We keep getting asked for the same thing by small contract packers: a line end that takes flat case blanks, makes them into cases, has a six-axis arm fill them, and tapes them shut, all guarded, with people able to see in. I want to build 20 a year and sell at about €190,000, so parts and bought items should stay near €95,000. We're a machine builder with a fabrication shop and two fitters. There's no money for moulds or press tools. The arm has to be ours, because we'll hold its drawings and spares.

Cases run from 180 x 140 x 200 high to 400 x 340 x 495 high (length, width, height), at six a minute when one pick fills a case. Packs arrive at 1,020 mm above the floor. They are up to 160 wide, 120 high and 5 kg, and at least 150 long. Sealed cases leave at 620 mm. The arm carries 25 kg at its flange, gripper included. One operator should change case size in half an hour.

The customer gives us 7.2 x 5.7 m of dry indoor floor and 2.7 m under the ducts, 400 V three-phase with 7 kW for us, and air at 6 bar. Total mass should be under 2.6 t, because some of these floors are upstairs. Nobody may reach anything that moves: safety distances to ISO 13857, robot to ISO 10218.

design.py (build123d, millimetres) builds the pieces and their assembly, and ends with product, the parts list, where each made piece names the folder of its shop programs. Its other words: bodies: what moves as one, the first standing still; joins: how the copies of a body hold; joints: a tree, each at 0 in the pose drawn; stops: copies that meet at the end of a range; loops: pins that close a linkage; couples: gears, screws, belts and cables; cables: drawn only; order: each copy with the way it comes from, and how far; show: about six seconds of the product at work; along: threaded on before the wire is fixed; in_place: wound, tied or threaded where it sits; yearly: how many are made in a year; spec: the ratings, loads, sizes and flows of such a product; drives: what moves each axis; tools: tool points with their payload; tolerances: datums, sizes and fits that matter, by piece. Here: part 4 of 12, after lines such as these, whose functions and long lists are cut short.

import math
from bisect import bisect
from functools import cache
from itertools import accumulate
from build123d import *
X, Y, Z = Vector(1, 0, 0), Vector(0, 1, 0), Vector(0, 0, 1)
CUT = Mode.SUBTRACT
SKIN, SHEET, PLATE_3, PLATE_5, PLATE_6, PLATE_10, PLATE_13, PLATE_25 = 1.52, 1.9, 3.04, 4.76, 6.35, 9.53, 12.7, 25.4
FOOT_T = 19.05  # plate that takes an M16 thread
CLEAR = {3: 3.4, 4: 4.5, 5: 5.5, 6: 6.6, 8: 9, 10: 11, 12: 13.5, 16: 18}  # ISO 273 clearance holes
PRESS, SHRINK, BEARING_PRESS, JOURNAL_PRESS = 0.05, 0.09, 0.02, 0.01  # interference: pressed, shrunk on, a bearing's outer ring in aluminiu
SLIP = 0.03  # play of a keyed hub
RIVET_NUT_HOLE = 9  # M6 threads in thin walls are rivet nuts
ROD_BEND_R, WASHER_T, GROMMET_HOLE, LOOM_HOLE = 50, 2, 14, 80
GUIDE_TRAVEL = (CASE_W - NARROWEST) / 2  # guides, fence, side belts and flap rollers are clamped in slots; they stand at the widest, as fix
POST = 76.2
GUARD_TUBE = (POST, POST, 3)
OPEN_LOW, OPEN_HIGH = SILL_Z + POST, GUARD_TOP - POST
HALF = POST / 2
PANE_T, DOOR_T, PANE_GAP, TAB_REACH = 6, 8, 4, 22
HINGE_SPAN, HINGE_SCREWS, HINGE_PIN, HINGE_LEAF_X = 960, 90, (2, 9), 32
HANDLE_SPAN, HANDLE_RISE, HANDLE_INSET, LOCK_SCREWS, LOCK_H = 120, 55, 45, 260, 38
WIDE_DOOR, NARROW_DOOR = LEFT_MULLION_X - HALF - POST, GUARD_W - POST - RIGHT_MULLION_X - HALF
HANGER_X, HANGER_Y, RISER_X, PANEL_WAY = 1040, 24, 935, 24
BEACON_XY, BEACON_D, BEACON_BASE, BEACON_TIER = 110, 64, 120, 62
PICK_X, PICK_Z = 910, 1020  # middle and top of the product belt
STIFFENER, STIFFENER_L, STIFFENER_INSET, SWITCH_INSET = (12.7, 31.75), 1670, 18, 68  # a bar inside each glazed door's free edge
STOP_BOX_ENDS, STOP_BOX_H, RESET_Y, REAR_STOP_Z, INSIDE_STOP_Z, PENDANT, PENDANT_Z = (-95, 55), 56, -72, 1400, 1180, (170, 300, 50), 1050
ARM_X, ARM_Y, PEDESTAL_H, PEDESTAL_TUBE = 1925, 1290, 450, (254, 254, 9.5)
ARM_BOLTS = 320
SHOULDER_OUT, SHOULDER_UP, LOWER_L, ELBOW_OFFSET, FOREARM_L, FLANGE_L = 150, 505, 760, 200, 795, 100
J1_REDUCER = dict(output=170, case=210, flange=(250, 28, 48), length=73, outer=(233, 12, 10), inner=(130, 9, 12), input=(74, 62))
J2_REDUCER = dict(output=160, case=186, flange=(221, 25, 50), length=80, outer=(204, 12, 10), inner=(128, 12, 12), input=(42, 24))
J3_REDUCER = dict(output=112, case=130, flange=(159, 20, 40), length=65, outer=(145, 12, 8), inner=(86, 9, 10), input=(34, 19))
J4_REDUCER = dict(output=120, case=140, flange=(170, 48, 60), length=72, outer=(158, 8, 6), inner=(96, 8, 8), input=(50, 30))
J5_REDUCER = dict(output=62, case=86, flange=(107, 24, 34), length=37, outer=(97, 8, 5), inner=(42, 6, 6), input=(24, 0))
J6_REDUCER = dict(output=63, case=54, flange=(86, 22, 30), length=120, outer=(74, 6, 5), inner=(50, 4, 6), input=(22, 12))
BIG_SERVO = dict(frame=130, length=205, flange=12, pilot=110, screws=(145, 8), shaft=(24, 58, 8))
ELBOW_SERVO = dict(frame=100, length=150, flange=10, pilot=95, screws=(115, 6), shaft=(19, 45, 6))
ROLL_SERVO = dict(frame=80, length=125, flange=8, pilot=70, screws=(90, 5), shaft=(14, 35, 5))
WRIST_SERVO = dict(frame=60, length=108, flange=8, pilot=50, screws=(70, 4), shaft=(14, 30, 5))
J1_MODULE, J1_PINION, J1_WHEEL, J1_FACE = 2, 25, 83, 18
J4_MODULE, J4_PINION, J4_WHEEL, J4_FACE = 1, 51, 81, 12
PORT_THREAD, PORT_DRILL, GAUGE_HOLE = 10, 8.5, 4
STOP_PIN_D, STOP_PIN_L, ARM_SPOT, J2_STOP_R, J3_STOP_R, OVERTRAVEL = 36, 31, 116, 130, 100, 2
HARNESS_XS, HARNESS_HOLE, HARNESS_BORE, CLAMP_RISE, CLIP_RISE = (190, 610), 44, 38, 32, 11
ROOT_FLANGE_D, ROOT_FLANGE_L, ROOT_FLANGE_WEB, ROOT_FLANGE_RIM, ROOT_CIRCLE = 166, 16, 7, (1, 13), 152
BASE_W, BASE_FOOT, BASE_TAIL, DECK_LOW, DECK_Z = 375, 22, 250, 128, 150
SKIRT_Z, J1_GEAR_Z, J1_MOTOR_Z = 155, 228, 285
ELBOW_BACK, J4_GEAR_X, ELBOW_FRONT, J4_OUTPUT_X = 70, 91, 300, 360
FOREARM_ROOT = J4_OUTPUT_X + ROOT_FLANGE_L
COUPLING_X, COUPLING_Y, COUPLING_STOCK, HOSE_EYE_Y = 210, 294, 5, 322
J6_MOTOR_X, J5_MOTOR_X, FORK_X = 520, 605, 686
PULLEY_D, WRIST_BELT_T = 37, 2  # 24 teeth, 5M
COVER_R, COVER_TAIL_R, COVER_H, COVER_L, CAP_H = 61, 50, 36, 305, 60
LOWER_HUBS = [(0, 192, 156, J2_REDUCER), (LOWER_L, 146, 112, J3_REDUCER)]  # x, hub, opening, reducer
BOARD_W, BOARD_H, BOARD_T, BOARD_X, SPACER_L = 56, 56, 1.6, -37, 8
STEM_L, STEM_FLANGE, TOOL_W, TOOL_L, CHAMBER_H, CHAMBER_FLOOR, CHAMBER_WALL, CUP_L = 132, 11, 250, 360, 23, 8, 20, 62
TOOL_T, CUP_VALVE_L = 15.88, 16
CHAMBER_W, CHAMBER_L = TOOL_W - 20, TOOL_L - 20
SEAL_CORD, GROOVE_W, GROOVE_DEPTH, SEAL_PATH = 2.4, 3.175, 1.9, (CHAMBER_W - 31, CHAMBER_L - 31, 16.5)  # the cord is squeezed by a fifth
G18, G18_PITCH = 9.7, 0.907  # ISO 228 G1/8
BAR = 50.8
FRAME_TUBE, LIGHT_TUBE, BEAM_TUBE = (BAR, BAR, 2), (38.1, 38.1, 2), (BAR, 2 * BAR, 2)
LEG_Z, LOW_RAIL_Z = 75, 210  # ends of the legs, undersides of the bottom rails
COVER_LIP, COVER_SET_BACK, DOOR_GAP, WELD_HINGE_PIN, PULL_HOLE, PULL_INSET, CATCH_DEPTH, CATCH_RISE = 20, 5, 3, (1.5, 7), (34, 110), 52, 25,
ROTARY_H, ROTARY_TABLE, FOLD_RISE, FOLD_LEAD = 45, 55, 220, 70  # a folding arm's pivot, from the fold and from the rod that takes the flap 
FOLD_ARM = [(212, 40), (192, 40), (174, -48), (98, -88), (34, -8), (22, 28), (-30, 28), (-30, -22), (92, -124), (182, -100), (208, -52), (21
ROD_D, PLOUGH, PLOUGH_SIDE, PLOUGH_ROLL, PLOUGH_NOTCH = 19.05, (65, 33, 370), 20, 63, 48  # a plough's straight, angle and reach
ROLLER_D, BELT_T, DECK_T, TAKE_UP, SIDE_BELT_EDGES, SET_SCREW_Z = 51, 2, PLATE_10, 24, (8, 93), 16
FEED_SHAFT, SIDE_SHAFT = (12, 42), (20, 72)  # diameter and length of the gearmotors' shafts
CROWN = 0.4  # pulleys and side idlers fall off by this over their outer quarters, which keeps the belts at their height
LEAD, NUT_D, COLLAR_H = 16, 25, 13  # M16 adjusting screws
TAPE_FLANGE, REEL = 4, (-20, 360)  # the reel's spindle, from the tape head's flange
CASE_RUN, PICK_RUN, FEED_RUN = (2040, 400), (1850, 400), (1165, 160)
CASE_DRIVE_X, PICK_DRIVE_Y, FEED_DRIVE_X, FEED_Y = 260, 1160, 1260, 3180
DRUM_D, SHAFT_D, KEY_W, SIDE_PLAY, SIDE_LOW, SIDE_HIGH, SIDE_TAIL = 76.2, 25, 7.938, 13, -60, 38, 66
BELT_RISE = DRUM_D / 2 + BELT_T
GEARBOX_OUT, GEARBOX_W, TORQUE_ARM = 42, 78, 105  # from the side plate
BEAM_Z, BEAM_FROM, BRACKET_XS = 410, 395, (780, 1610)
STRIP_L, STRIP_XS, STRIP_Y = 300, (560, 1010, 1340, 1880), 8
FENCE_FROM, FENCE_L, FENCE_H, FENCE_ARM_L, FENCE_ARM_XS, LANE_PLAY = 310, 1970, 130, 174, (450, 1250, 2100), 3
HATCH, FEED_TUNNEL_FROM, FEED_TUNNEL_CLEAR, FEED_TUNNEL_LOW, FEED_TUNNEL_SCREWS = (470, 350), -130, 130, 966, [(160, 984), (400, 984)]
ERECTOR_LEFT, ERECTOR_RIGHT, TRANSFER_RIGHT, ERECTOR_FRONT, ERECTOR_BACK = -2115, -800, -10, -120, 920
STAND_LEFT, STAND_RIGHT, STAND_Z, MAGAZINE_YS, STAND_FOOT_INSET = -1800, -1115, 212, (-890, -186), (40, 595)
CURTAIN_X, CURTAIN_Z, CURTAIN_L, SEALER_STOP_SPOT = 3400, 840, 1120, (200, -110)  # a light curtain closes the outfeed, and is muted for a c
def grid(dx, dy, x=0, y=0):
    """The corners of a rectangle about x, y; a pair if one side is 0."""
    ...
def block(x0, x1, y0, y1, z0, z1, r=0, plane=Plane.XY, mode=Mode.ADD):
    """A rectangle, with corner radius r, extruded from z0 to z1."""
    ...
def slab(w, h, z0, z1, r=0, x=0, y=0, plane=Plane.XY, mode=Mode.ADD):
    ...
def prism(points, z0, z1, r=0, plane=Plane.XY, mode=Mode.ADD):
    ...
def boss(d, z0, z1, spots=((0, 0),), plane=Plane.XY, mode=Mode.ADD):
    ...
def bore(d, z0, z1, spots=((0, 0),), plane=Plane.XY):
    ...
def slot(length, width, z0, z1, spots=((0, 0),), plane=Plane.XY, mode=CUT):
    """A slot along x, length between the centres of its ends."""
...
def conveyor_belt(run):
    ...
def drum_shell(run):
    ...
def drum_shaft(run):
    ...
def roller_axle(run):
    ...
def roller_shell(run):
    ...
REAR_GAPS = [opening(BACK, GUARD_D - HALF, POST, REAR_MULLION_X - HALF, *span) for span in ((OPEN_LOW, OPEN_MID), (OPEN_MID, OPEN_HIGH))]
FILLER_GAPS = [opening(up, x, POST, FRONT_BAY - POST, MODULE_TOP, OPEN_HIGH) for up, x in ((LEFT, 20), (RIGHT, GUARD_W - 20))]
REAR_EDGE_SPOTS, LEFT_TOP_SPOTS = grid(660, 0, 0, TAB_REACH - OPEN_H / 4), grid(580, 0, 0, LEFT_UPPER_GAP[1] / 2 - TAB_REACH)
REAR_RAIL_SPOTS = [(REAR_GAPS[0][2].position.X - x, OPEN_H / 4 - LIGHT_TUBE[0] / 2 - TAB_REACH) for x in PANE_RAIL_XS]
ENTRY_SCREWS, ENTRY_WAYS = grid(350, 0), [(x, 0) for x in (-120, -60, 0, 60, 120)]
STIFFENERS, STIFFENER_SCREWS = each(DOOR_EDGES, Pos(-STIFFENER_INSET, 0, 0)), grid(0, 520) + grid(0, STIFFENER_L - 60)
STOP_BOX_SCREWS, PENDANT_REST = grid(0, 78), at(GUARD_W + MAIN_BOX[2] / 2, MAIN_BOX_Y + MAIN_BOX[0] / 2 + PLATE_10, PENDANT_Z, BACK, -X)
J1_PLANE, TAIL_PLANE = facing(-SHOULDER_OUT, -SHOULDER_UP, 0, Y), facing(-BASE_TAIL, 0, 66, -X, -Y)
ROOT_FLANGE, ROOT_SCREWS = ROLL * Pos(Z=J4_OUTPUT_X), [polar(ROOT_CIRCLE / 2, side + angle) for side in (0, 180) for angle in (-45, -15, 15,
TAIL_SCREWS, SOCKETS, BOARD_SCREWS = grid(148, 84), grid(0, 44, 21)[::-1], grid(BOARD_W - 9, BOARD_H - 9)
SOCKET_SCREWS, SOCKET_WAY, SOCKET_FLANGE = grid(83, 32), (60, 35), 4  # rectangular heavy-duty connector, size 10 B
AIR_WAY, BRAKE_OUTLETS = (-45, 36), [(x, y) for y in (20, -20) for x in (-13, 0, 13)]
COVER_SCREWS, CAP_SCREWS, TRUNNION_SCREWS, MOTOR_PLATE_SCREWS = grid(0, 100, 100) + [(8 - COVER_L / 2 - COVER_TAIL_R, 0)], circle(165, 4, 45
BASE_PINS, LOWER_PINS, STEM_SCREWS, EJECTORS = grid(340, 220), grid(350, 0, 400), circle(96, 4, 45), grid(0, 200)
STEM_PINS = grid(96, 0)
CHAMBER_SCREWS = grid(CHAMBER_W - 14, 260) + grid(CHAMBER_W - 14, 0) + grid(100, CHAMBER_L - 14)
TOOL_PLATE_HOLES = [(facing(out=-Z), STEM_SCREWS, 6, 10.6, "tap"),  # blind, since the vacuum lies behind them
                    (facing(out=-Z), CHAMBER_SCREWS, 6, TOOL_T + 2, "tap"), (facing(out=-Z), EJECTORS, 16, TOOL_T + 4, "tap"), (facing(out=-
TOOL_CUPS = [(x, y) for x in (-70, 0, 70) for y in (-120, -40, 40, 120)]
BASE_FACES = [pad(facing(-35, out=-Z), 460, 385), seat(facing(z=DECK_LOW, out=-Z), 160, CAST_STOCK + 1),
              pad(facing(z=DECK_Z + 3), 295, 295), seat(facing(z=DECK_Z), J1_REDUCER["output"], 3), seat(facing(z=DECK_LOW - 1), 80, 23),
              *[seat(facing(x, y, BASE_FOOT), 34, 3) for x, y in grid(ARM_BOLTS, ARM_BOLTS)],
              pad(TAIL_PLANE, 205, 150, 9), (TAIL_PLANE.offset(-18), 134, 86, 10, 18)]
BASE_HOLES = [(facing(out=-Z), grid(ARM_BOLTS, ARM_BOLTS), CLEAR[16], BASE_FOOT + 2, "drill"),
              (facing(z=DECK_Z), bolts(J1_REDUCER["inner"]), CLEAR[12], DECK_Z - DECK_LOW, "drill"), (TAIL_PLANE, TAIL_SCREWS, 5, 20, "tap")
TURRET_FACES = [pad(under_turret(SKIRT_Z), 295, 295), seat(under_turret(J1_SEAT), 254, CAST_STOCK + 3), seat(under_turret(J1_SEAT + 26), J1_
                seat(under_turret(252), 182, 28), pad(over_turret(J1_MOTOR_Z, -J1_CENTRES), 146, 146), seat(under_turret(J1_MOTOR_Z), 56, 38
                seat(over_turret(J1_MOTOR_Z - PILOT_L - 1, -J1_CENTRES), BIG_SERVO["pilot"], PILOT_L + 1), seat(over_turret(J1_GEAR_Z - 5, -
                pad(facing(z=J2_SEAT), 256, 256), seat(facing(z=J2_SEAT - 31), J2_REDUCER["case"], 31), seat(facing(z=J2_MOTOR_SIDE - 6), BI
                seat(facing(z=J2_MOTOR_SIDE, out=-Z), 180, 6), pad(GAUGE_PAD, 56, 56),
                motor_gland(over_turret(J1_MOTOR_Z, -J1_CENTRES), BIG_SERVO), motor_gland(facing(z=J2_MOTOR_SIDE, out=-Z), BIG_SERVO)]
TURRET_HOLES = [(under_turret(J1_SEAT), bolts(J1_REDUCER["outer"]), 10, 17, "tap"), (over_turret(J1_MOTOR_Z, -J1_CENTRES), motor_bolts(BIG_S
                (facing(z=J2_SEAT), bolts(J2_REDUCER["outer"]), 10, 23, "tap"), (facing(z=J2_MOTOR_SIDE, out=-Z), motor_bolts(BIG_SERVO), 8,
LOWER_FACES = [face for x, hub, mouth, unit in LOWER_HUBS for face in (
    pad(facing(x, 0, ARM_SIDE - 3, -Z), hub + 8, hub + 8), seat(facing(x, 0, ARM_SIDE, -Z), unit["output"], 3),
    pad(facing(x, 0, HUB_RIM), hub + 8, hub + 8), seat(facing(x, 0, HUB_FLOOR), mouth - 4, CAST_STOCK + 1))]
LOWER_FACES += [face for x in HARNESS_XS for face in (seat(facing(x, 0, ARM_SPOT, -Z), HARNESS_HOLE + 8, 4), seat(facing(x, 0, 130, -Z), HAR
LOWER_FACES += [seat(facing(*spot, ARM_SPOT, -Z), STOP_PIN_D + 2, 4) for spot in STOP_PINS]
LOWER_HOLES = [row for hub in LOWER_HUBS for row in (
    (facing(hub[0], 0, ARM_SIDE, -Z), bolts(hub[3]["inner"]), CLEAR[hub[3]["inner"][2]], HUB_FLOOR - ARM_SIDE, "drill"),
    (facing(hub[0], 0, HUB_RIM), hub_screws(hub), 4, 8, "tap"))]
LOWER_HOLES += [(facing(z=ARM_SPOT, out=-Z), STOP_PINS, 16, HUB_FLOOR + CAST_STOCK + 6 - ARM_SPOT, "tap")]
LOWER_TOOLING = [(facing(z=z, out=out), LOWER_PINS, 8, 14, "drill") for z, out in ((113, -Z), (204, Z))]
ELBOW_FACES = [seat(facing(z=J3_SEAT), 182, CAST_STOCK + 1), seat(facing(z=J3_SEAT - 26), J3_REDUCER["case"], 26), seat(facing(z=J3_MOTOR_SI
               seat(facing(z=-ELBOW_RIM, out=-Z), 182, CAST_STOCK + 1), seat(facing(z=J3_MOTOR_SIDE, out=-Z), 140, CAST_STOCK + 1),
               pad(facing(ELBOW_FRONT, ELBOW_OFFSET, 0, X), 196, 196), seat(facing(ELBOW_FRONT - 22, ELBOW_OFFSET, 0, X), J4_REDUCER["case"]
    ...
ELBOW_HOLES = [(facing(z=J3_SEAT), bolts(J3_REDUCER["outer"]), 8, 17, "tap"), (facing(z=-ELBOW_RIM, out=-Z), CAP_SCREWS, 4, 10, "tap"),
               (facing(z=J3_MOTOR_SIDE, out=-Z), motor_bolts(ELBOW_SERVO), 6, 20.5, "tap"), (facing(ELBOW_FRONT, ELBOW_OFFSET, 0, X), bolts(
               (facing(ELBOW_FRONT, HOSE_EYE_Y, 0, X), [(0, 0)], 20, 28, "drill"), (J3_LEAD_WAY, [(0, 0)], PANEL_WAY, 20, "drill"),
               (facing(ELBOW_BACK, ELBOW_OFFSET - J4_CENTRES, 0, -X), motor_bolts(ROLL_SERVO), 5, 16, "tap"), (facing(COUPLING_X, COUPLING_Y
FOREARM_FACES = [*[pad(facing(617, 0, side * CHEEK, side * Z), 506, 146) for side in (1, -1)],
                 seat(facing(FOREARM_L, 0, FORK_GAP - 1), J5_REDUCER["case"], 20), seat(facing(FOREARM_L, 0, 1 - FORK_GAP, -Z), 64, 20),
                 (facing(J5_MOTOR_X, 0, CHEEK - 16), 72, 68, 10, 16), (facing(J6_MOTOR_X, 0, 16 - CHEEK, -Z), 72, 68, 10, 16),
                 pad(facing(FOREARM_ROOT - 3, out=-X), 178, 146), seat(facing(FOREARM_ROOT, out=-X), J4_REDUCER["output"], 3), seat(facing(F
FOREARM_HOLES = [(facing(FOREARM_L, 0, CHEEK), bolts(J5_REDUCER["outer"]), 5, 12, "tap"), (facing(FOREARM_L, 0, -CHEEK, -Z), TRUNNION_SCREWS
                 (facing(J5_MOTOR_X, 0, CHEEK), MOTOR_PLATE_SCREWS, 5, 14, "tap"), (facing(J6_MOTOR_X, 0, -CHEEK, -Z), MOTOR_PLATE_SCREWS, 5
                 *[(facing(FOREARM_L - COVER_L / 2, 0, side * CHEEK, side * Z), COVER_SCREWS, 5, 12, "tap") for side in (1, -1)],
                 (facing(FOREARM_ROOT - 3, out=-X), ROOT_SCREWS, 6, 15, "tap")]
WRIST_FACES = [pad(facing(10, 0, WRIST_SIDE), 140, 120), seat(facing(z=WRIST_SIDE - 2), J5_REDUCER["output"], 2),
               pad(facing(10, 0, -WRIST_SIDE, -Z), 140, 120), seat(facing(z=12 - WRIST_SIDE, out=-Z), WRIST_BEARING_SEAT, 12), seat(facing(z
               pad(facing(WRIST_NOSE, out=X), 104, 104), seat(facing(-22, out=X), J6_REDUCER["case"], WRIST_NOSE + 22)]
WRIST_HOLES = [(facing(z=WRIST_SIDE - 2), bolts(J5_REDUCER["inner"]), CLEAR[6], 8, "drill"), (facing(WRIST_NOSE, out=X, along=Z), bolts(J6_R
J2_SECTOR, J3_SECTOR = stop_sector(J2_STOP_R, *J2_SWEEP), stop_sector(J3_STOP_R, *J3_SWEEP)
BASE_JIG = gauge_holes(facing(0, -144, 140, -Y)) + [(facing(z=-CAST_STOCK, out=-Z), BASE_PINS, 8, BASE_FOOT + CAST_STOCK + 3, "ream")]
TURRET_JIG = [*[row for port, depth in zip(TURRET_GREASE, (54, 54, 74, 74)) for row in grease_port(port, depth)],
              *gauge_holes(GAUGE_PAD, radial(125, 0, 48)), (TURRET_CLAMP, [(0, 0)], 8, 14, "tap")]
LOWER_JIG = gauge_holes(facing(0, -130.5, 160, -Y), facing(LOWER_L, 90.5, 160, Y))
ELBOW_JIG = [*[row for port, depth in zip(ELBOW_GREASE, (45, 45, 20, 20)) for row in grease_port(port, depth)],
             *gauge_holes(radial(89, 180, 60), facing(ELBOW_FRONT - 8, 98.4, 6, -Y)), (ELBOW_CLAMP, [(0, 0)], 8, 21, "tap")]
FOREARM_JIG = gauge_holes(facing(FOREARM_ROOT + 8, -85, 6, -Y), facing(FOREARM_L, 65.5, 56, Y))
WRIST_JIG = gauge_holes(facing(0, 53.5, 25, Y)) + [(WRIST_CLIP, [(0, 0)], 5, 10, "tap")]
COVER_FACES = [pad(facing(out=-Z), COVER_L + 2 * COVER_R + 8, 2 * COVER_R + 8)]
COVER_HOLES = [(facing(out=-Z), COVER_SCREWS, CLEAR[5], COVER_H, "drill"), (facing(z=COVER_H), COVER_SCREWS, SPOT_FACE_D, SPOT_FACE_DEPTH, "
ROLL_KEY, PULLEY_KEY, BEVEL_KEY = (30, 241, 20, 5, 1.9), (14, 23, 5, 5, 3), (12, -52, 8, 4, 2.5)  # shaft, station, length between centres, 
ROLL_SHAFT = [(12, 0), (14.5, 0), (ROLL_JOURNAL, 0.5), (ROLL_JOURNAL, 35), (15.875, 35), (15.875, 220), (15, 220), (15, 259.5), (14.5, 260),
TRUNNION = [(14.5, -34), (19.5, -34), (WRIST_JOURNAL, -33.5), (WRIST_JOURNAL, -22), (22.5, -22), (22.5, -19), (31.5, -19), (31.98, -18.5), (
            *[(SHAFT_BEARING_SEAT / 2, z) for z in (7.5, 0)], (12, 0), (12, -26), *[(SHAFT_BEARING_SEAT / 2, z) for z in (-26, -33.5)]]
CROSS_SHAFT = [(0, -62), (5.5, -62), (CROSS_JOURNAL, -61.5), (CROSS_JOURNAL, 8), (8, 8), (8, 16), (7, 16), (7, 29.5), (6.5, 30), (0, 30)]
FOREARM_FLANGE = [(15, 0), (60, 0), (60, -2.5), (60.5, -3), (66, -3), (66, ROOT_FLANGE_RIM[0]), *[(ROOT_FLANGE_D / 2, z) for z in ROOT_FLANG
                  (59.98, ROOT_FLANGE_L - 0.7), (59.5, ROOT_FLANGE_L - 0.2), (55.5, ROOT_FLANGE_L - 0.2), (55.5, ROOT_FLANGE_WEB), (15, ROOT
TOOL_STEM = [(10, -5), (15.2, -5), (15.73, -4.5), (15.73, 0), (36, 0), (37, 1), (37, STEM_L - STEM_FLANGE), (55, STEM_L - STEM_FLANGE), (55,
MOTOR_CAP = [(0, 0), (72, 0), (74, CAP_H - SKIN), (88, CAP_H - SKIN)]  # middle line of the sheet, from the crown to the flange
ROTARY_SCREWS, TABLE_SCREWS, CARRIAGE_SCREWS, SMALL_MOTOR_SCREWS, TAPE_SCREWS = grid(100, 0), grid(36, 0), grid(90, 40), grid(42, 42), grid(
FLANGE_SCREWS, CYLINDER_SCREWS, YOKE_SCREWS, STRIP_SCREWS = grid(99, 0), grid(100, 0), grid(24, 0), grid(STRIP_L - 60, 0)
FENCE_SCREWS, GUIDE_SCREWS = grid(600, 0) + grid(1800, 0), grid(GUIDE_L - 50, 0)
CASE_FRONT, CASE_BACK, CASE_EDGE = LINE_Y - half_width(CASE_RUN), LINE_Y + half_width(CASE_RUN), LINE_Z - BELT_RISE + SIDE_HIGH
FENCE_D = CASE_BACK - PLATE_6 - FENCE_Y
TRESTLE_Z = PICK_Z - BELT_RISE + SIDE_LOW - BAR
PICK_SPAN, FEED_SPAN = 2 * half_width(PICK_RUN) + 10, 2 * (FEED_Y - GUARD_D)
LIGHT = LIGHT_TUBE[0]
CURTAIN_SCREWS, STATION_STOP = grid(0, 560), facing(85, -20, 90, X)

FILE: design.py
def make_rear_pane():
    w, h, middle = REAR_GAPS[0]
    with BuildPart() as part:
        add(pane(REAR_GAPS[0]))
        slab(*HATCH, 0, PANE_T, 10, middle.position.X - PICK_X, h / 2, mode=CUT)  # the product belt passes
        bore(8, 0, PANE_T, REAR_EDGE_SPOTS + REAR_RAIL_SPOTS)
    return part.part


def make_filler_pane():
    return pane(FILLER_GAPS[0])


def make_cable_entry():
    with BuildPart() as part:
        slab(385, 120, 0, 18, r=25)
        boss(46, 18, 32, ENTRY_WAYS)
        bore(24, 4, 32, ENTRY_WAYS)
        bore(6, 0, 14, ENTRY_SCREWS)
    return part.part


def make_wide_door():
    return glazed_door(WIDE_DOOR, HANDLE_RISE)


def make_narrow_door():
    return glazed_door(NARROW_DOOR, -HANDLE_RISE)


def make_door_stiffener():
    with BuildPart() as part:
        slab(*STIFFENER, -STIFFENER_L / 2, STIFFENER_L / 2)
        bore(6, -STIFFENER[1], STIFFENER[1], STIFFENER_SCREWS, Plane.XZ)
    return part.part


def make_stop_box():
    with BuildPart() as part:
        block(-36, 36, *STOP_BOX_ENDS, 0, STOP_BOX_H, r=6)
        bore(22, 8, STOP_BOX_H, [(0, 0), (0, RESET_Y)])
        bore(CLEAR[6], 0, 4, STOP_BOX_SCREWS)
        bore(12, 4, STOP_BOX_H, STOP_BOX_SCREWS)
    return part.part


def make_teach_pendant():
    w, h, d = PENDANT
    with BuildPart() as part:
        block(-w / 2, w / 2, 0, h, 0, d, r=14)
        block(-62, 62, 150, 245, d - 2, d, r=3, mode=CUT)  # screen
        boss(30, d, d + 20, [(55, h - 28)])  # emergency stop
        slab(110, 40, 0, 4, r=6, y=-10)  # the holder's tab
        bore(CLEAR[6], 0, 4, [(y, -16) for _, y in STOP_BOX_SCREWS])
    return part.part


def make_light_curtain():
    with BuildPart() as part:
        slab(30, CURTAIN_L, 0, 30, r=3)
        bore(CLEAR[6], 0, 6, CURTAIN_SCREWS)
        bore(12, 6, 30, CURTAIN_SCREWS)
    return part.part


def make_hinge_post_leaf():
    x, z = HINGE_PIN
    with BuildPart() as part:
        block(-55, x - 9, -65, 65, 0, 7)
        for y in (-65, 30):
            boss(16, y, y + 35, [HINGE_PIN], Plane.XZ)
            block(-12, x, y, y + 35, 2, 26)
            block(x, x + z, y, y + 35, z + 10, 24)  # the open pane lies against these
        block(-12, x + 2, -65, 65, z + 10, 26)
        boss(8, -30, 30, [HINGE_PIN], Plane.XZ)
        bore(CLEAR[6], 0, 7, grid(0, HINGE_SCREWS, -HALF))
    return part.part


def make_hinge_door_leaf():
    with BuildPart() as part:
        block(20, 46, -65, 65, 0, 7)
        block(HINGE_PIN[0], 20, -29.9, 29.9, 1, 7)
        boss(16, -29.9, 29.9, [HINGE_PIN], Plane.XZ)
        bore(8.1, -30, 30, [HINGE_PIN], Plane.XZ)
        bore(6, 0, 7, grid(0, HINGE_SCREWS, HINGE_LEAF_X))
    return part.part


def make_door_handle():
    y = HANDLE_SPAN / 2
    with BuildPart() as part:
        with BuildLine():
            FilletPolyline((0, -y, 0), (0, -y, 48), (0, y, 48), (0, y, 0), radius=22)
        with BuildSketch(Plane.XY.shift_origin((0, -y, 0))):
            Circle(9)
        sweep()
        bore(6, 0, 14, grid(0, HANDLE_SPAN))
    return part.part


def make_door_interlock():
    with BuildPart() as part:
        slab(34, LOCK_SCREWS + 30, 0, 7, r=8)
        slab(34, LOCK_SCREWS - 30, 7, LOCK_H, r=8)
        bore(CLEAR[6], 0, 7, grid(0, LOCK_SCREWS))
    return part.part


def make_lock_strike():
    step, end, low, high = HANDLE_INSET + 10, HANDLE_INSET + HALF + 17, PLATE_3 / 2, LOCK_H + PLATE_3 / 2
    with BuildPart() as part:  # the lock's armature; its coded tag is left off
        fold([(-18, low), (step, low), (step, high), (end, high)], PLATE_3, -75, 75, Plane.XZ)
        bore(7, 0, PLATE_3, grid(0, HANDLE_SPAN))
    return part.part


def make_rivet_nut():
    return turned([(3.5, 0), (RIVET_NUT_HOLE / 2, 0), (RIVET_NUT_HOLE / 2, -14), (3, -14), (3, -5), (3.5, -5)])  # its upset is left off


def make_beacon_base():
    r, h = BEACON_D / 2, BEACON_BASE
    return turned([(4, -14), (11, -14), (11, 0), (24, 0), (22, 14), (11, 18), (11, 62), (r, 72), (r, h), (20, h), (20, h - 10), (4, h - 10)])


def make_green_lamp():
    return beacon_tier()


def make_amber_lamp():
    return beacon_tier()


def make_red_lamp():
    return beacon_tier(top=True)


def make_lead_grommet():
    with BuildPart() as part:
        add([grommet(GROMMET_HOLE, 9, wall) for wall in (SKIN, 3)])
    return part.part


def make_panel_grommet():
    return grommet(PANEL_WAY, 20, 3)


def make_pedestal_foot():
    return plate(560, 420, FOOT_T, [(22, grid(490, 350))], r=20)  # for four M20 floor anchors, which the site supplies


def make_pedestal_column():
    return tube(PEDESTAL_TUBE, PEDESTAL_H - FOOT_T - PLATE_25)


def make_pedestal_top():
    return plate(400, 400, PLATE_25, [(16, grid(ARM_BOLTS, ARM_BOLTS)), (8, BASE_PINS[::3]), (120, [(0, 0)])], r=20)


def make_arm_base():
    return machined(base_skin(), [base_core()], BASE_FACES, BASE_HOLES + BASE_JIG)


def make_turret():
    return machined(turret_skin(), [J1_PLANE * turret_core()], TURRET_FACES, TURRET_HOLES + TURRET_JIG)


def make_lower_arm():
    return machined(lower_arm_skin(), [lower_arm_core()], LOWER_FACES, LOWER_HOLES + LOWER_TOOLING + LOWER_JIG)


def make_elbow_housing():
    return machined(elbow_skin(), elbow_cores(), ELBOW_FACES, ELBOW_HOLES + ELBOW_JIG)


def make_forearm():
    return machined(forearm_skin(), [forearm_core()], FOREARM_FACES, FOREARM_HOLES + FOREARM_JIG)


def make_forearm_flange():
    """Is screwed to the J4 reducer's output from the front; the forearm is screwed to its rim."""
    with BuildPart() as part:
        lathe(FOREARM_FLANGE)
        bore(CLEAR[8], 0, ROOT_FLANGE_WEB, bolts(J4_REDUCER["inner"]))
        bore(CLEAR[6], *ROOT_FLANGE_RIM, ROOT_SCREWS)
    return part.part


def make_wrist_housing():
    return machined(wrist_skin(), [wrist_core()], WRIST_FACES, WRIST_HOLES + WRIST_JIG)


def make_belt_cover():
    return machined(belt_cover_skin(), [belt_cover_core()], COVER_FACES, COVER_HOLES)


def make_shoulder_cover():
    return hub_cover(LOWER_HUBS[0])


def make_elbow_cover():
    return hub_cover(LOWER_HUBS[1])


def make_motor_cap():
    with BuildPart() as part:
        revolve(sheet_section(MOTOR_CAP, SKIN, Plane.XZ), Axis.Z)
        bore(CLEAR[4], 0, CAP_H, CAP_SCREWS)
    return part.part


def make_connector_plate():
    with BuildPart() as part:
        add(plate(168, 104, PLATE_5, [(CLEAR[5], TAIL_SCREWS), (GROMMET_HOLE, [AIR_WAY]), (3, [(x + BOARD_X, y) for x, y in BOARD_SCREWS])], r=8))
        for x, y in SOCKETS:
            slab(*SOCKET_WAY, 0, PLATE_5, 2, x, y, mode=CUT)
            bore(4, 0, PLATE_5, [(x + a, y + b) for a, b in SOCKET_SCREWS])
    return part.part


def make_harness_socket():
    """A bulkhead housing with three contact modules and locking pegs; coding pins keep the power and the signal plug apart."""
    with BuildPart() as part:
        slab(93, 43, 0, SOCKET_FLANGE, r=4)
        slab(73, 43, SOCKET_FLANGE, 29, r=4)
        slab(SOCKET_WAY[0] - 3, SOCKET_WAY[1] - 1, -14, 0, r=2)
        slab(65, 35, 12, 29, r=2, mode=CUT)
        slab(4, 3, 12, 27, x=-20, y=16)
        boss(8, -41, 41, [(0, 20)], Plane.YZ)
        slab(65, 20, 12, 29, mode=CUT)
        bore(CLEAR[4], 0, SOCKET_FLANGE, SOCKET_SCREWS)
    return part.part


def make_board_spacer():
    with BuildPart() as part:
        hexagon(5.5, 0, SPACER_L)
        boss(3, -3, 0)
        bore(3, 2, SPACER_L)
    return part.part


def make_brake_board():
    return plate(BOARD_W, BOARD_H, BOARD_T, [(3.2, BOARD_SCREWS)])


def make_j1_reducer_case():
    return reducer_case(J1_REDUCER)


def make_j1_reducer_output():
    return reducer_output(J1_REDUCER)

def make_j1_reducer_input():
    with BuildPart() as part:
        input_hub(J1_REDUCER, J1_GEAR_Z + J1_FACE - DECK_Z)
        bore(J1_REDUCER["input"][1], 0, 100)
    return part.part


def make_j2_reducer_case():
    return reducer_case(J2_REDUCER)


def make_j2_reducer_output():
    return reducer_output(J2_REDUCER)


def make_j2_reducer_input():
    return input_gear(J2_REDUCER, BIG_SERVO)


def make_j3_reducer_case():
    return reducer_case(J3_REDUCER)


def make_j3_reducer_output():
    return reducer_output(J3_REDUCER)


def make_j3_reducer_input():
    return input_gear(J3_REDUCER, ELBOW_SERVO)


def make_j4_circular_spline():
    return reducer_case(J4_REDUCER)


def make_j4_flexspline():
    return reducer_output(J4_REDUCER, spare=5)


def make_j4_wave_generator():
    with BuildPart() as part:
        input_hub(J4_REDUCER, J4_REDUCER["length"])
        keyed_bore(J4_REDUCER["input"][1], 5, 0, J4_REDUCER["length"])
    return part.part


def make_j5_circular_spline():
    return reducer_case(J5_REDUCER)


def make_j5_flexspline():
    return reducer_output(J5_REDUCER)


def make_j5_wave_generator():
    with BuildPart() as part:
        input_hub(J5_REDUCER, 40)
        boss(14, 40, 54)
        shaft_key(14, 5, 41, 53)
    return part.part


def make_j6_gearbox_case():
    flange, low, high = J6_REDUCER["flange"]
    with BuildPart() as part:
        boss(J6_REDUCER["case"] - 0.04, high, J6_REDUCER["length"])
        boss(flange, low, high)
        boss(J6_REDUCER["output"], 15, low)
        bore(36.1, 15, 90)
        bore(44.1, 39.95, 50.05)
        bore(J6_REDUCER["input"][0] + 0.1, -40, 2, [(0, FLANGE_L)], Plane.YZ)
        bore(CLEAR[5], low, high, bolts(J6_REDUCER["outer"]))
    return part.part


def make_tool_flange():
    with BuildPart() as part:  # ISO 9409-1-50-4-M6
        boss(J6_REDUCER["output"], 0, 14)
        boss(36, 14, 88.5)
        boss(44, 40, 50)
        bore(31.5, 0, 6)
        bore(6, 0, 12, bolts(J6_REDUCER["inner"]))
        bore(6, 0, 7, [(25, 0)])
    return part.part


def make_j6_gearbox_input():
    with BuildPart() as part:
        boss(J6_REDUCER["input"][0], 0, 24)
        keyed_bore(12, 4, 0, 24)
    return part.part


def make_big_servo_stator():
    return stator(BIG_SERVO)


def make_big_servo_rotor():
    return rotor(BIG_SERVO)


def make_elbow_servo_stator():
    return stator(ELBOW_SERVO)


def make_elbow_servo_rotor():
    return rotor(ELBOW_SERVO)


def make_roll_servo_stator():
    return stator(ROLL_SERVO)


def make_roll_servo_rotor():
    return rotor(ROLL_SERVO)


def make_wrist_servo_stator():
    return stator(WRIST_SERVO, tapped_flange=True)


def make_wrist_servo_rotor():
    return rotor(WRIST_SERVO)


def make_j1_pinion():
    return spur_gear(J1_MODULE, J1_PINION, J1_FACE, 24 + SLIP, key=8)


def make_j1_centre_gear():
    return spur_gear(J1_MODULE, J1_WHEEL, J1_FACE, J1_REDUCER["input"][0] - SHRINK)


def make_j4_pinion():
    return spur_gear(J4_MODULE, J4_PINION, J4_FACE, 14 + SLIP, key=5)


def make_j4_gear():
    return spur_gear(J4_MODULE, J4_WHEEL, J4_FACE, 30 - PRESS)


def make_j4_hollow_shaft():
    return keyed_shaft(ROLL_SHAFT, [ROLL_KEY])


def make_wrist_trunnion():
    with BuildPart() as part:
        lathe(TRUNNION)
        bore(CLEAR[5], 0, 8, TRUNNION_SCREWS)
    return part.part


def make_j6_cross_shaft():
    return keyed_shaft(CROSS_SHAFT, [PULLEY_KEY, BEVEL_KEY])


def make_roll_shaft_key():
    return parallel_key(*ROLL_KEY[2:4], 3)


def make_cross_shaft_key():
    return parallel_key(*PULLEY_KEY[2:4], 5)


def make_gearbox_input_key():
    return parallel_key(*BEVEL_KEY[2:4], 4)


def make_tail_bearing_outer():
    return bearing_ring(30, 42, 7, inner=False)


def make_tail_bearing_inner():
    return bearing_ring(30, 42, 7, inner=True)


def make_wrist_bearing_outer():
    return bearing_ring(40, 62, 12, inner=False)


def make_wrist_bearing_inner():
    return bearing_ring(40, 62, 12, inner=True)


def make_shaft_bearing_outer():
    return bearing_ring(12, 28, 8, inner=False)


def make_shaft_bearing_inner():
    return bearing_ring(12, 28, 8, inner=True)


def make_motor_plate():
    with BuildPart() as part:
        slab(106, 78, 0, PLATE_5, r=14)
        bore(WRIST_SERVO["pilot"] + 0.3, 0, PLATE_5)
        bore(4.8, 0, PLATE_5, motor_bolts(WRIST_SERVO))
        slot(2, CLEAR[5], 0, PLATE_5, MOTOR_PLATE_SCREWS)  # tensions the belt
    return part.part


def make_timing_pulley():
    with BuildPart() as part:
        boss(PULLEY_D, 0, 13)
        for z in (0, 12):
            boss(PULLEY_D + 5, z, z + 1)
        keyed_bore(14, 5, 0, 13)
    return part.part


def make_j5_belt():
    return belt(FOREARM_L - J5_MOTOR_X, PULLEY_D, WRIST_BELT_T, 2, 11)


def make_j6_belt():
    return belt(FOREARM_L - J6_MOTOR_X, PULLEY_D, WRIST_BELT_T, 2, 11)


def make_j1_cable_sleeve():
    r = 28 - SLIP
    return turned([(25, DECK_LOW + 4), (r - 1, DECK_LOW + 4), (r, DECK_LOW + 7), (r, J1_MOTOR_Z), (25, J1_MOTOR_Z)])


def make_j1_sleeve_seal():
    return turned([(27.8, 0), (40.1, 0), (40.1, 8), (37, 8), (37, 2), (30, 2), (30, 6), (27.8, 6)])  # keeps the J1 gears' grease out of the base


def make_big_servo_ring():
    return motor_ring(BIG_SERVO)


def make_elbow_servo_ring():
    return motor_ring(ELBOW_SERVO)


def make_roll_servo_ring():
    return motor_ring(ROLL_SERVO)


def make_grease_nipple():
    with BuildPart() as part:
        lathe([(0, -9), (PORT_THREAD / 2, -9), (PORT_THREAD / 2, 4), (2.4, 8), (2.4, 10), (3.25, 11), (3.25, 13), (2, 15), (0, 15)])
        hexagon(11, 0, 4)
    return part.part


def make_stop_pin():
    with BuildPart() as part:
        lathe([(0, -20), (8, -20), (8, 0), (STOP_PIN_D / 2, 0), (STOP_PIN_D / 2, STOP_PIN_L, 1), (0, STOP_PIN_L)])
        hexagon(12, STOP_PIN_L - 9, STOP_PIN_L, CUT)
    return part.part


def make_j2_stop():
    return stop_ring(J2_REDUCER, J2_STOP_R, J2_SECTOR, PLATE_10)


def make_j3_stop():
    return stop_ring(J3_REDUCER, J3_STOP_R, J3_SECTOR, PLATE_6)


def cable_eye(thread, stud, rise, inside, width):
    """A lined ring along x, on a stem with a threaded stud."""
    with BuildPart() as part:
        boss(thread, -stud, 0)
        boss(1.75 * thread, 0, rise)
        boss(1.3 * inside, -width / 2, width / 2, [(0, rise)], Plane.YZ)
        bore(inside, -width, width, [(0, rise)], Plane.YZ)
    return part.part


def make_harness_clamp():
    return cable_eye(8, 12, CLAMP_RISE, HARNESS_BORE, 20)


def make_hose_clip():
    return cable_eye(5, 8, CLIP_RISE, 12, 10)


def make_harness_bush():
    return edge_bush(HARNESS_HOLE, HARNESS_BORE, 13)


def make_j4_cable_sleeve():
    return turned([(9.5, ELBOW_BACK - 10 - FOREARM_ROOT), (11, ELBOW_BACK - 10 - FOREARM_ROOT), (11, 0), (19.9, 0), (19.9, 12), (9.5, 12)])


def make_tool_coupling():
    with BuildPart() as part:
        lathe([(0, -14), (6, -14), (6, 0), (32, 0), (32, 46, 10), (0, 46)])
        bore(12, -32, 32, [(0, HOSE_EYE_Y - COUPLING_Y)], Plane.YZ)
    return part.part


def make_tool_stem():
    with BuildPart() as part:
        lathe(TOOL_STEM)
        bore(CLEAR[6], 0, 10, bolts(J6_REDUCER["inner"]))
        bore(6.1, 0, 10, [(25, 0)])
        bore(CLEAR[6], STEM_L - STEM_FLANGE, STEM_L, STEM_SCREWS)
        bore(6.1, STEM_L - STEM_FLANGE, STEM_L, STEM_PINS)
    return part.part


def make_flange_dowel():
    return ring(6, 0, 0, 12)


def make_base_dowel():
    return ring(8, 0, 0, 40)


def make_tool_plate():
    return machined(plate(TOOL_W, TOOL_L, TOOL_T, r=15), [], [], TOOL_PLATE_HOLES)


def make_chamber_seal():
    with BuildSketch(Plane.XY.offset(GROOVE_DEPTH - SEAL_CORD / 2)) as loop:
        RectangleRounded(*SEAL_PATH)
    path = loop.sketch.face().outer_wire()
    with BuildPart() as part:
        with BuildSketch(Plane(path @ 0, z_dir=path % 0)):
            Circle(SEAL_CORD / 2)
        sweep(path=path)
    return part.part


def make_vacuum_chamber():
    with BuildPart() as part:
        slab(CHAMBER_W, CHAMBER_L, 0, CHAMBER_H, r=16)
        slab(CHAMBER_W - 2 * CHAMBER_WALL, CHAMBER_L - 2 * CHAMBER_WALL, 0, CHAMBER_H - CHAMBER_FLOOR, r=12, mode=CUT)
        with BuildSketch():
            w, h, r = SEAL_PATH
            RectangleRounded(w + GROOVE_W, h + GROOVE_W, r + GROOVE_W / 2)
            RectangleRounded(w - GROOVE_W, h - GROOVE_W, r - GROOVE_W / 2, mode=CUT)
        extrude(amount=GROOVE_DEPTH, mode=CUT)
        bore(CLEAR[6], 0, CHAMBER_H, CHAMBER_SCREWS)
        bore(G18, 0, CHAMBER_H, TOOL_CUPS)
    return part.part


def make_suction_cup():
    """The ball of the check valve in its fitting shuts a cup that finds no product, so the other cups keep their vacuum."""
    # The valve is drawn open, without the ball
    folds = [(r, CUP_VALVE_L + 6 + 8 * k) for k, r in enumerate((16, 28, 18, 28, 18))]
    return turned([(2.5, -8), (G18 / 2, -8), (G18 / 2, 0), (9, 0), (9, CUP_VALVE_L + 3), *folds, (31, CUP_L), (28, CUP_L), (2.5, CUP_L - 12),
                   (2.5, CUP_VALVE_L - 2), (5, CUP_VALVE_L - 2), (5, 6), (2.5, 3)])


def make_vacuum_ejector():
    with BuildPart() as part:
        lathe([(5, -12), (8, -12), (8, 0), (16, 0), (16, 40), (0, 40), (0, 20), (5, 20)])
        boss(30, -42, 42, [(0, 42)], Plane.YZ)
    return part.part


def make_levelling_foot():
    return foot(90, 16, LEG_Z - FOOT_T)


def make_post_cap():
    return plate(BAR - 4, BAR - 4, PLATE_3, [(4, [(0, 0)])], r=1)


def make_link_plate():
    return plate(112, 36, PLATE_3, [(8, [(-42, 0)])], r=3)


def make_weld_hinge_frame_leaf():
    x, z = WELD_HINGE_PIN
    with BuildPart() as part:
        block(-24, x - 7, -30, 30, 0, 3)
        for y in (-30, 14):
            boss(12, y, y + 16, [WELD_HINGE_PIN], Plane.XZ)
            block(-8, x, y, y + 16, 2, 25)
        block(-8, x + 4, -30, 30, z + 8, 25)
        boss(6, -14, 14, [WELD_HINGE_PIN], Plane.XZ)
    return part.part


def make_weld_hinge_door_leaf():
    with BuildPart() as part:
        block(14, 30, -30, 30, 0, 3)
        block(WELD_HINGE_PIN[0], 14, -13.9, 13.9, 0.5, 3)
        boss(12, -13.9, 13.9, [WELD_HINGE_PIN], Plane.XZ)
        bore(6.1, -14, 14, [WELD_HINGE_PIN], Plane.XZ)
    return part.part


def make_door_catch():
    return door_rest()


def make_flush_pull():
    w, h = [size - 0.1 for size in PULL_HOLE]
    with BuildPart() as part:  # the right shutter slides past it
        slab(w, h, -18, 0, r=5)
        slab(w + 8, h + 8, 0, 1.5, r=8)
        prism([(-w / 2 - 0.4, -SKIN), (-w / 2, -6), (w / 2, -6), (w / 2 + 0.4, -SKIN)], -15, 15, plane=Plane.XZ)
        slab(w - 2.4, h - 2.4, -16.8, 1.5, r=3.8, mode=CUT)
    return part.part


def make_rotary_actuator():
    with BuildPart() as part:
        slab(130, 66, 0, ROTARY_H, r=5)
        bore(26.1, 8, ROTARY_H)
        bore(44.1, 14.95, 35.05)
        bore(6, 0, 14, ROTARY_SCREWS)
    return part.part


def make_rotary_table():
    with BuildPart() as part:
        boss(56, ROTARY_H + 0.5, ROTARY_TABLE)
        boss(26, 9, ROTARY_H + 0.5)
        boss(44, 15, 35)
        bore(6, ROTARY_H, ROTARY_TABLE, TABLE_SCREWS)
    return part.part


def make_folding_arm():
    return profile(FOLD_ARM, PLATE_6, [(7, TABLE_SCREWS)], r=6)  # its toe takes the trailing flap near the fold, and its throat clears the flap's tip


def make_plough():
    return bent_rod(*PLOUGH)


def make_rod_foot():
    """Two more tie the magazine's stand to the erector."""
    return plate(80, ERECTOR_FRONT - MAGAZINE_YS[1] - LIGHT / 2, PLATE_6, r=4)


def make_lead_nut():
    r = (NUT_D + PRESS) / 2
    return turned([(LEAD / 2, -5), (16, -5), (16, 0), (r, 0), (r, 20), (LEAD / 2, 20)])


def make_screw_collar():
    return ring(30, LEAD, 0, COLLAR_H)


def make_photocell():
    return turned([(0, -6), (6, -6), (6, 0), (16, 0), (16, 45), (0, 45)])


def make_tape_head():
    with BuildPart() as part:
        slab(380, 130, 0, TAPE_FLANGE, r=6)
        slab(340, 64, 0, TAPE_FLANGE, mode=CUT)
        for y in (-35, 32):
            prism([(-170, 120), (-170, -10), (-135, -44), (-100, -10), (100, -10), (135, -44), (170, -10), (170, 120)], y, y + 3, plane=Plane.XZ)
        boss(40, -32, 32, grid(270, 0, 0, -26), Plane.XZ)  # applying and wiping rollers at rest; the bought unit's sprung roller and knife arms, which the case presses back, are drawn rigid
        boss(22, -32, 32, [(-120, 60), (-60, 95), (40, 95), (130, 80)], Plane.XZ)
        block(-2, 0, -32, 32, -8, 50)  # blade
        prism([(-50, 100), (10, 100), (REEL[0] + 18, REEL[1] + 18), (REEL[0] - 18, REEL[1] + 18)], -41, -35, plane=Plane.XZ)
        lathe([(0, -35), (14, -35), (14, -28.1), (8, -28.1), (8, 28.1), (16, 28.1), (16, 44), (0, 44)], facing(REEL[0], 0, REEL[1], -Y))
        bore(7, 0, TAPE_FLANGE, TAPE_SCREWS)
    return part.part


def make_reel_hub():
    return ring(76.2, 16.1, -28, 28)  # takes the 76 mm tape core


def make_tape_roll():
    return ring(340, 76.2 - PRESS, -25, 25)


def make_side_belt_gearmotor():
    return small_gearmotor(180, SIDE_SHAFT)


def make_side_belt_motor_shaft():
    return small_gearmotor_shaft(*SIDE_SHAFT)


def make_side_belt_pulley():
    return pulley(90, SIDE_SHAFT)


def make_set_screw_m6x16():
    with BuildPart() as part:
        boss(6, -16, 0)
        hexagon(3, -3.5, 0, CUT)
    return part.part


def make_lock_nut_m12():
    return lock_nut(12, 18, 10.8)


def make_short_idler_pin():
    return idler_pin(45, 22)


def make_short_idler():
    return ring(ROLLER_D, 14.1, 5, 50)


def make_side_idler_pin():
    return idler_pin(90, 26)


def make_side_idler():
    r, edge = ROLLER_D / 2, SIDE_BELT_EDGES[0] - 1  # a rim stands under the belt's edge
    return turned([(7.05, 5), (r + 1.5, 5), (r + 1.5, edge), (r - CROWN, edge), (r, 28), (r, 72), (r - CROWN, 95), (7.05, 95)])


def make_clamp_lever():
    with BuildPart() as part:
        lathe([(0, -12), (4, -12), (4, 0), (10, 0), (10, 44), (0, 44)])
        slot(65, 14, 35, 44, [(32.5, 0)], mode=Mode.ADD)
    return part.part


def make_conveyor_stub():
    return tube(GUARD_TUBE, BEAM_Z - POST - OPEN_LOW)


def make_conveyor_bracket():
    return plate(110, CASE_EDGE - 10 - BEAM_Z, PLATE_6)


def make_case_conveyor_side():
    return conveyor_side(CASE_RUN, [(x - CASE_DRIVE_X + dx, STRIP_Y) for x in STRIP_XS for dx, _ in STRIP_SCREWS])


def pick_conveyor_side_blank():
    return conveyor_side(PICK_RUN)


def make_pick_conveyor_side():
    return deburred(pick_conveyor_side_blank())


def feed_conveyor_side_blank():
    return conveyor_side(FEED_RUN, [(FEED_DRIVE_X - x, z - PICK_Z + BELT_RISE) for x, z in FEED_TUNNEL_SCREWS])


def make_feed_conveyor_side():
    return deburred(feed_conveyor_side_blank())


def make_case_conveyor_bed():
    return conveyor_bed(CASE_RUN)


def make_pick_conveyor_bed():
    return conveyor_bed(PICK_RUN)


def make_feed_conveyor_bed():
    return conveyor_bed(FEED_RUN)


def make_trestle_leg():
    return tube(FRAME_TUBE, TRESTLE_Z - LEG_Z)


def make_pick_trestle_bar():
    return tube(FRAME_TUBE, PICK_SPAN)


def make_feed_trestle_bar():
    return tube(FRAME_TUBE, FEED_SPAN)


def make_wide_drum():
    return drum_shell(CASE_RUN)


def make_narrow_drum():
    return drum_shell(FEED_RUN)


def make_drum_disc():
    with BuildPart() as part:
        add(ring(DRUM_D - 6, SHAFT_D, 0, PLATE_6))
        bore(7, 0, PLATE_6, grid(48, 0))  # vent and drain
    return part.part


def make_wide_drum_shaft():
    return drum_shaft(CASE_RUN)


def make_narrow_drum_shaft():
    return drum_shaft(FEED_RUN)


def make_drum_key():
    return parallel_key(40, KEY_W, 6.35)


def make_flange_bearing_housing():
    with BuildPart() as part:
        slot(99, 30, 0, 13, mode=Mode.ADD)
        boss(68, 0, 27)
        bore(34.1, 0, 27)
        bore(44.1, 7.95, 20.05)
        bore(11.5, 0, 13, FLANGE_SCREWS)
    return part.part


def make_flange_bearing_insert():
    r = SHAFT_D / 2
    return turned([(r, 2), (17, 2), (17, 8), (22, 8), (22, 20), (17, 20), (17, 36), (r, 36)])


def make_conveyor_gearmotor():
    near, far = GEARBOX_OUT + 2, GEARBOX_OUT + GEARBOX_W - 2
    with BuildPart() as part:
        block(-50, 70, -55, 50, near, far, r=14)
        lathe([(0, 0), (42, 0), (42, 20), (54, 24), (54, 190, 12), (0, 190)], facing(15, -55, GEARBOX_OUT + GEARBOX_W / 2, -Y))
        block(60, TORQUE_ARM + 14, -14, 14, near, near + 8)
        boss(22, 0, near, [(TORQUE_ARM, 0)])
        bore(CLEAR[10], 0, far, [(TORQUE_ARM, 0)])
        bore(40.1, near, far)
        bore(70.1, near + 19.95, far - 19.95)
    return part.part


def make_gearmotor_hollow_shaft():
    with BuildPart() as part:
        boss(40, GEARBOX_OUT, GEARBOX_OUT + GEARBOX_W)
        boss(70, GEARBOX_OUT + 22, GEARBOX_OUT + GEARBOX_W - 22)
        keyed_bore(SHAFT_D, 8, GEARBOX_OUT, GEARBOX_OUT + GEARBOX_W, play=0)
    return part.part


def make_wide_roller_axle():
    return roller_axle(CASE_RUN)


def make_wide_roller():
    return roller_shell(CASE_RUN)


def make_narrow_roller_axle():
    return roller_axle(FEED_RUN)


def make_narrow_roller():
    return roller_shell(FEED_RUN)


def make_case_belt():
    return conveyor_belt(CASE_RUN)


def make_pick_belt():
    return conveyor_belt(PICK_RUN)


def make_feed_belt():
    return conveyor_belt(FEED_RUN)


def make_rear_fence():
    with BuildPart() as part:
        add(channel(FENCE_H, FENCE_D, FENCE_L, PLATE_3))
        bore(RIVET_NUT_HOLE, 0, FENCE_H, [(y, FENCE_D - 16) for y, _ in FENCE_SCREWS], Plane.YZ)
    return part.part


def make_fence_pad():
    return plate(60, 50, FOOT_T, [(8, [(0, 0)])], r=3)


def make_fence_arm():
    with BuildPart() as part:
        add(channel(BAR, 28, FENCE_ARM_L, PLATE_3))
        slab(CLEAR[8], GUIDE_TRAVEL + 14, 0, PLATE_3, 4, y=20, mode=CUT)
    return part.part
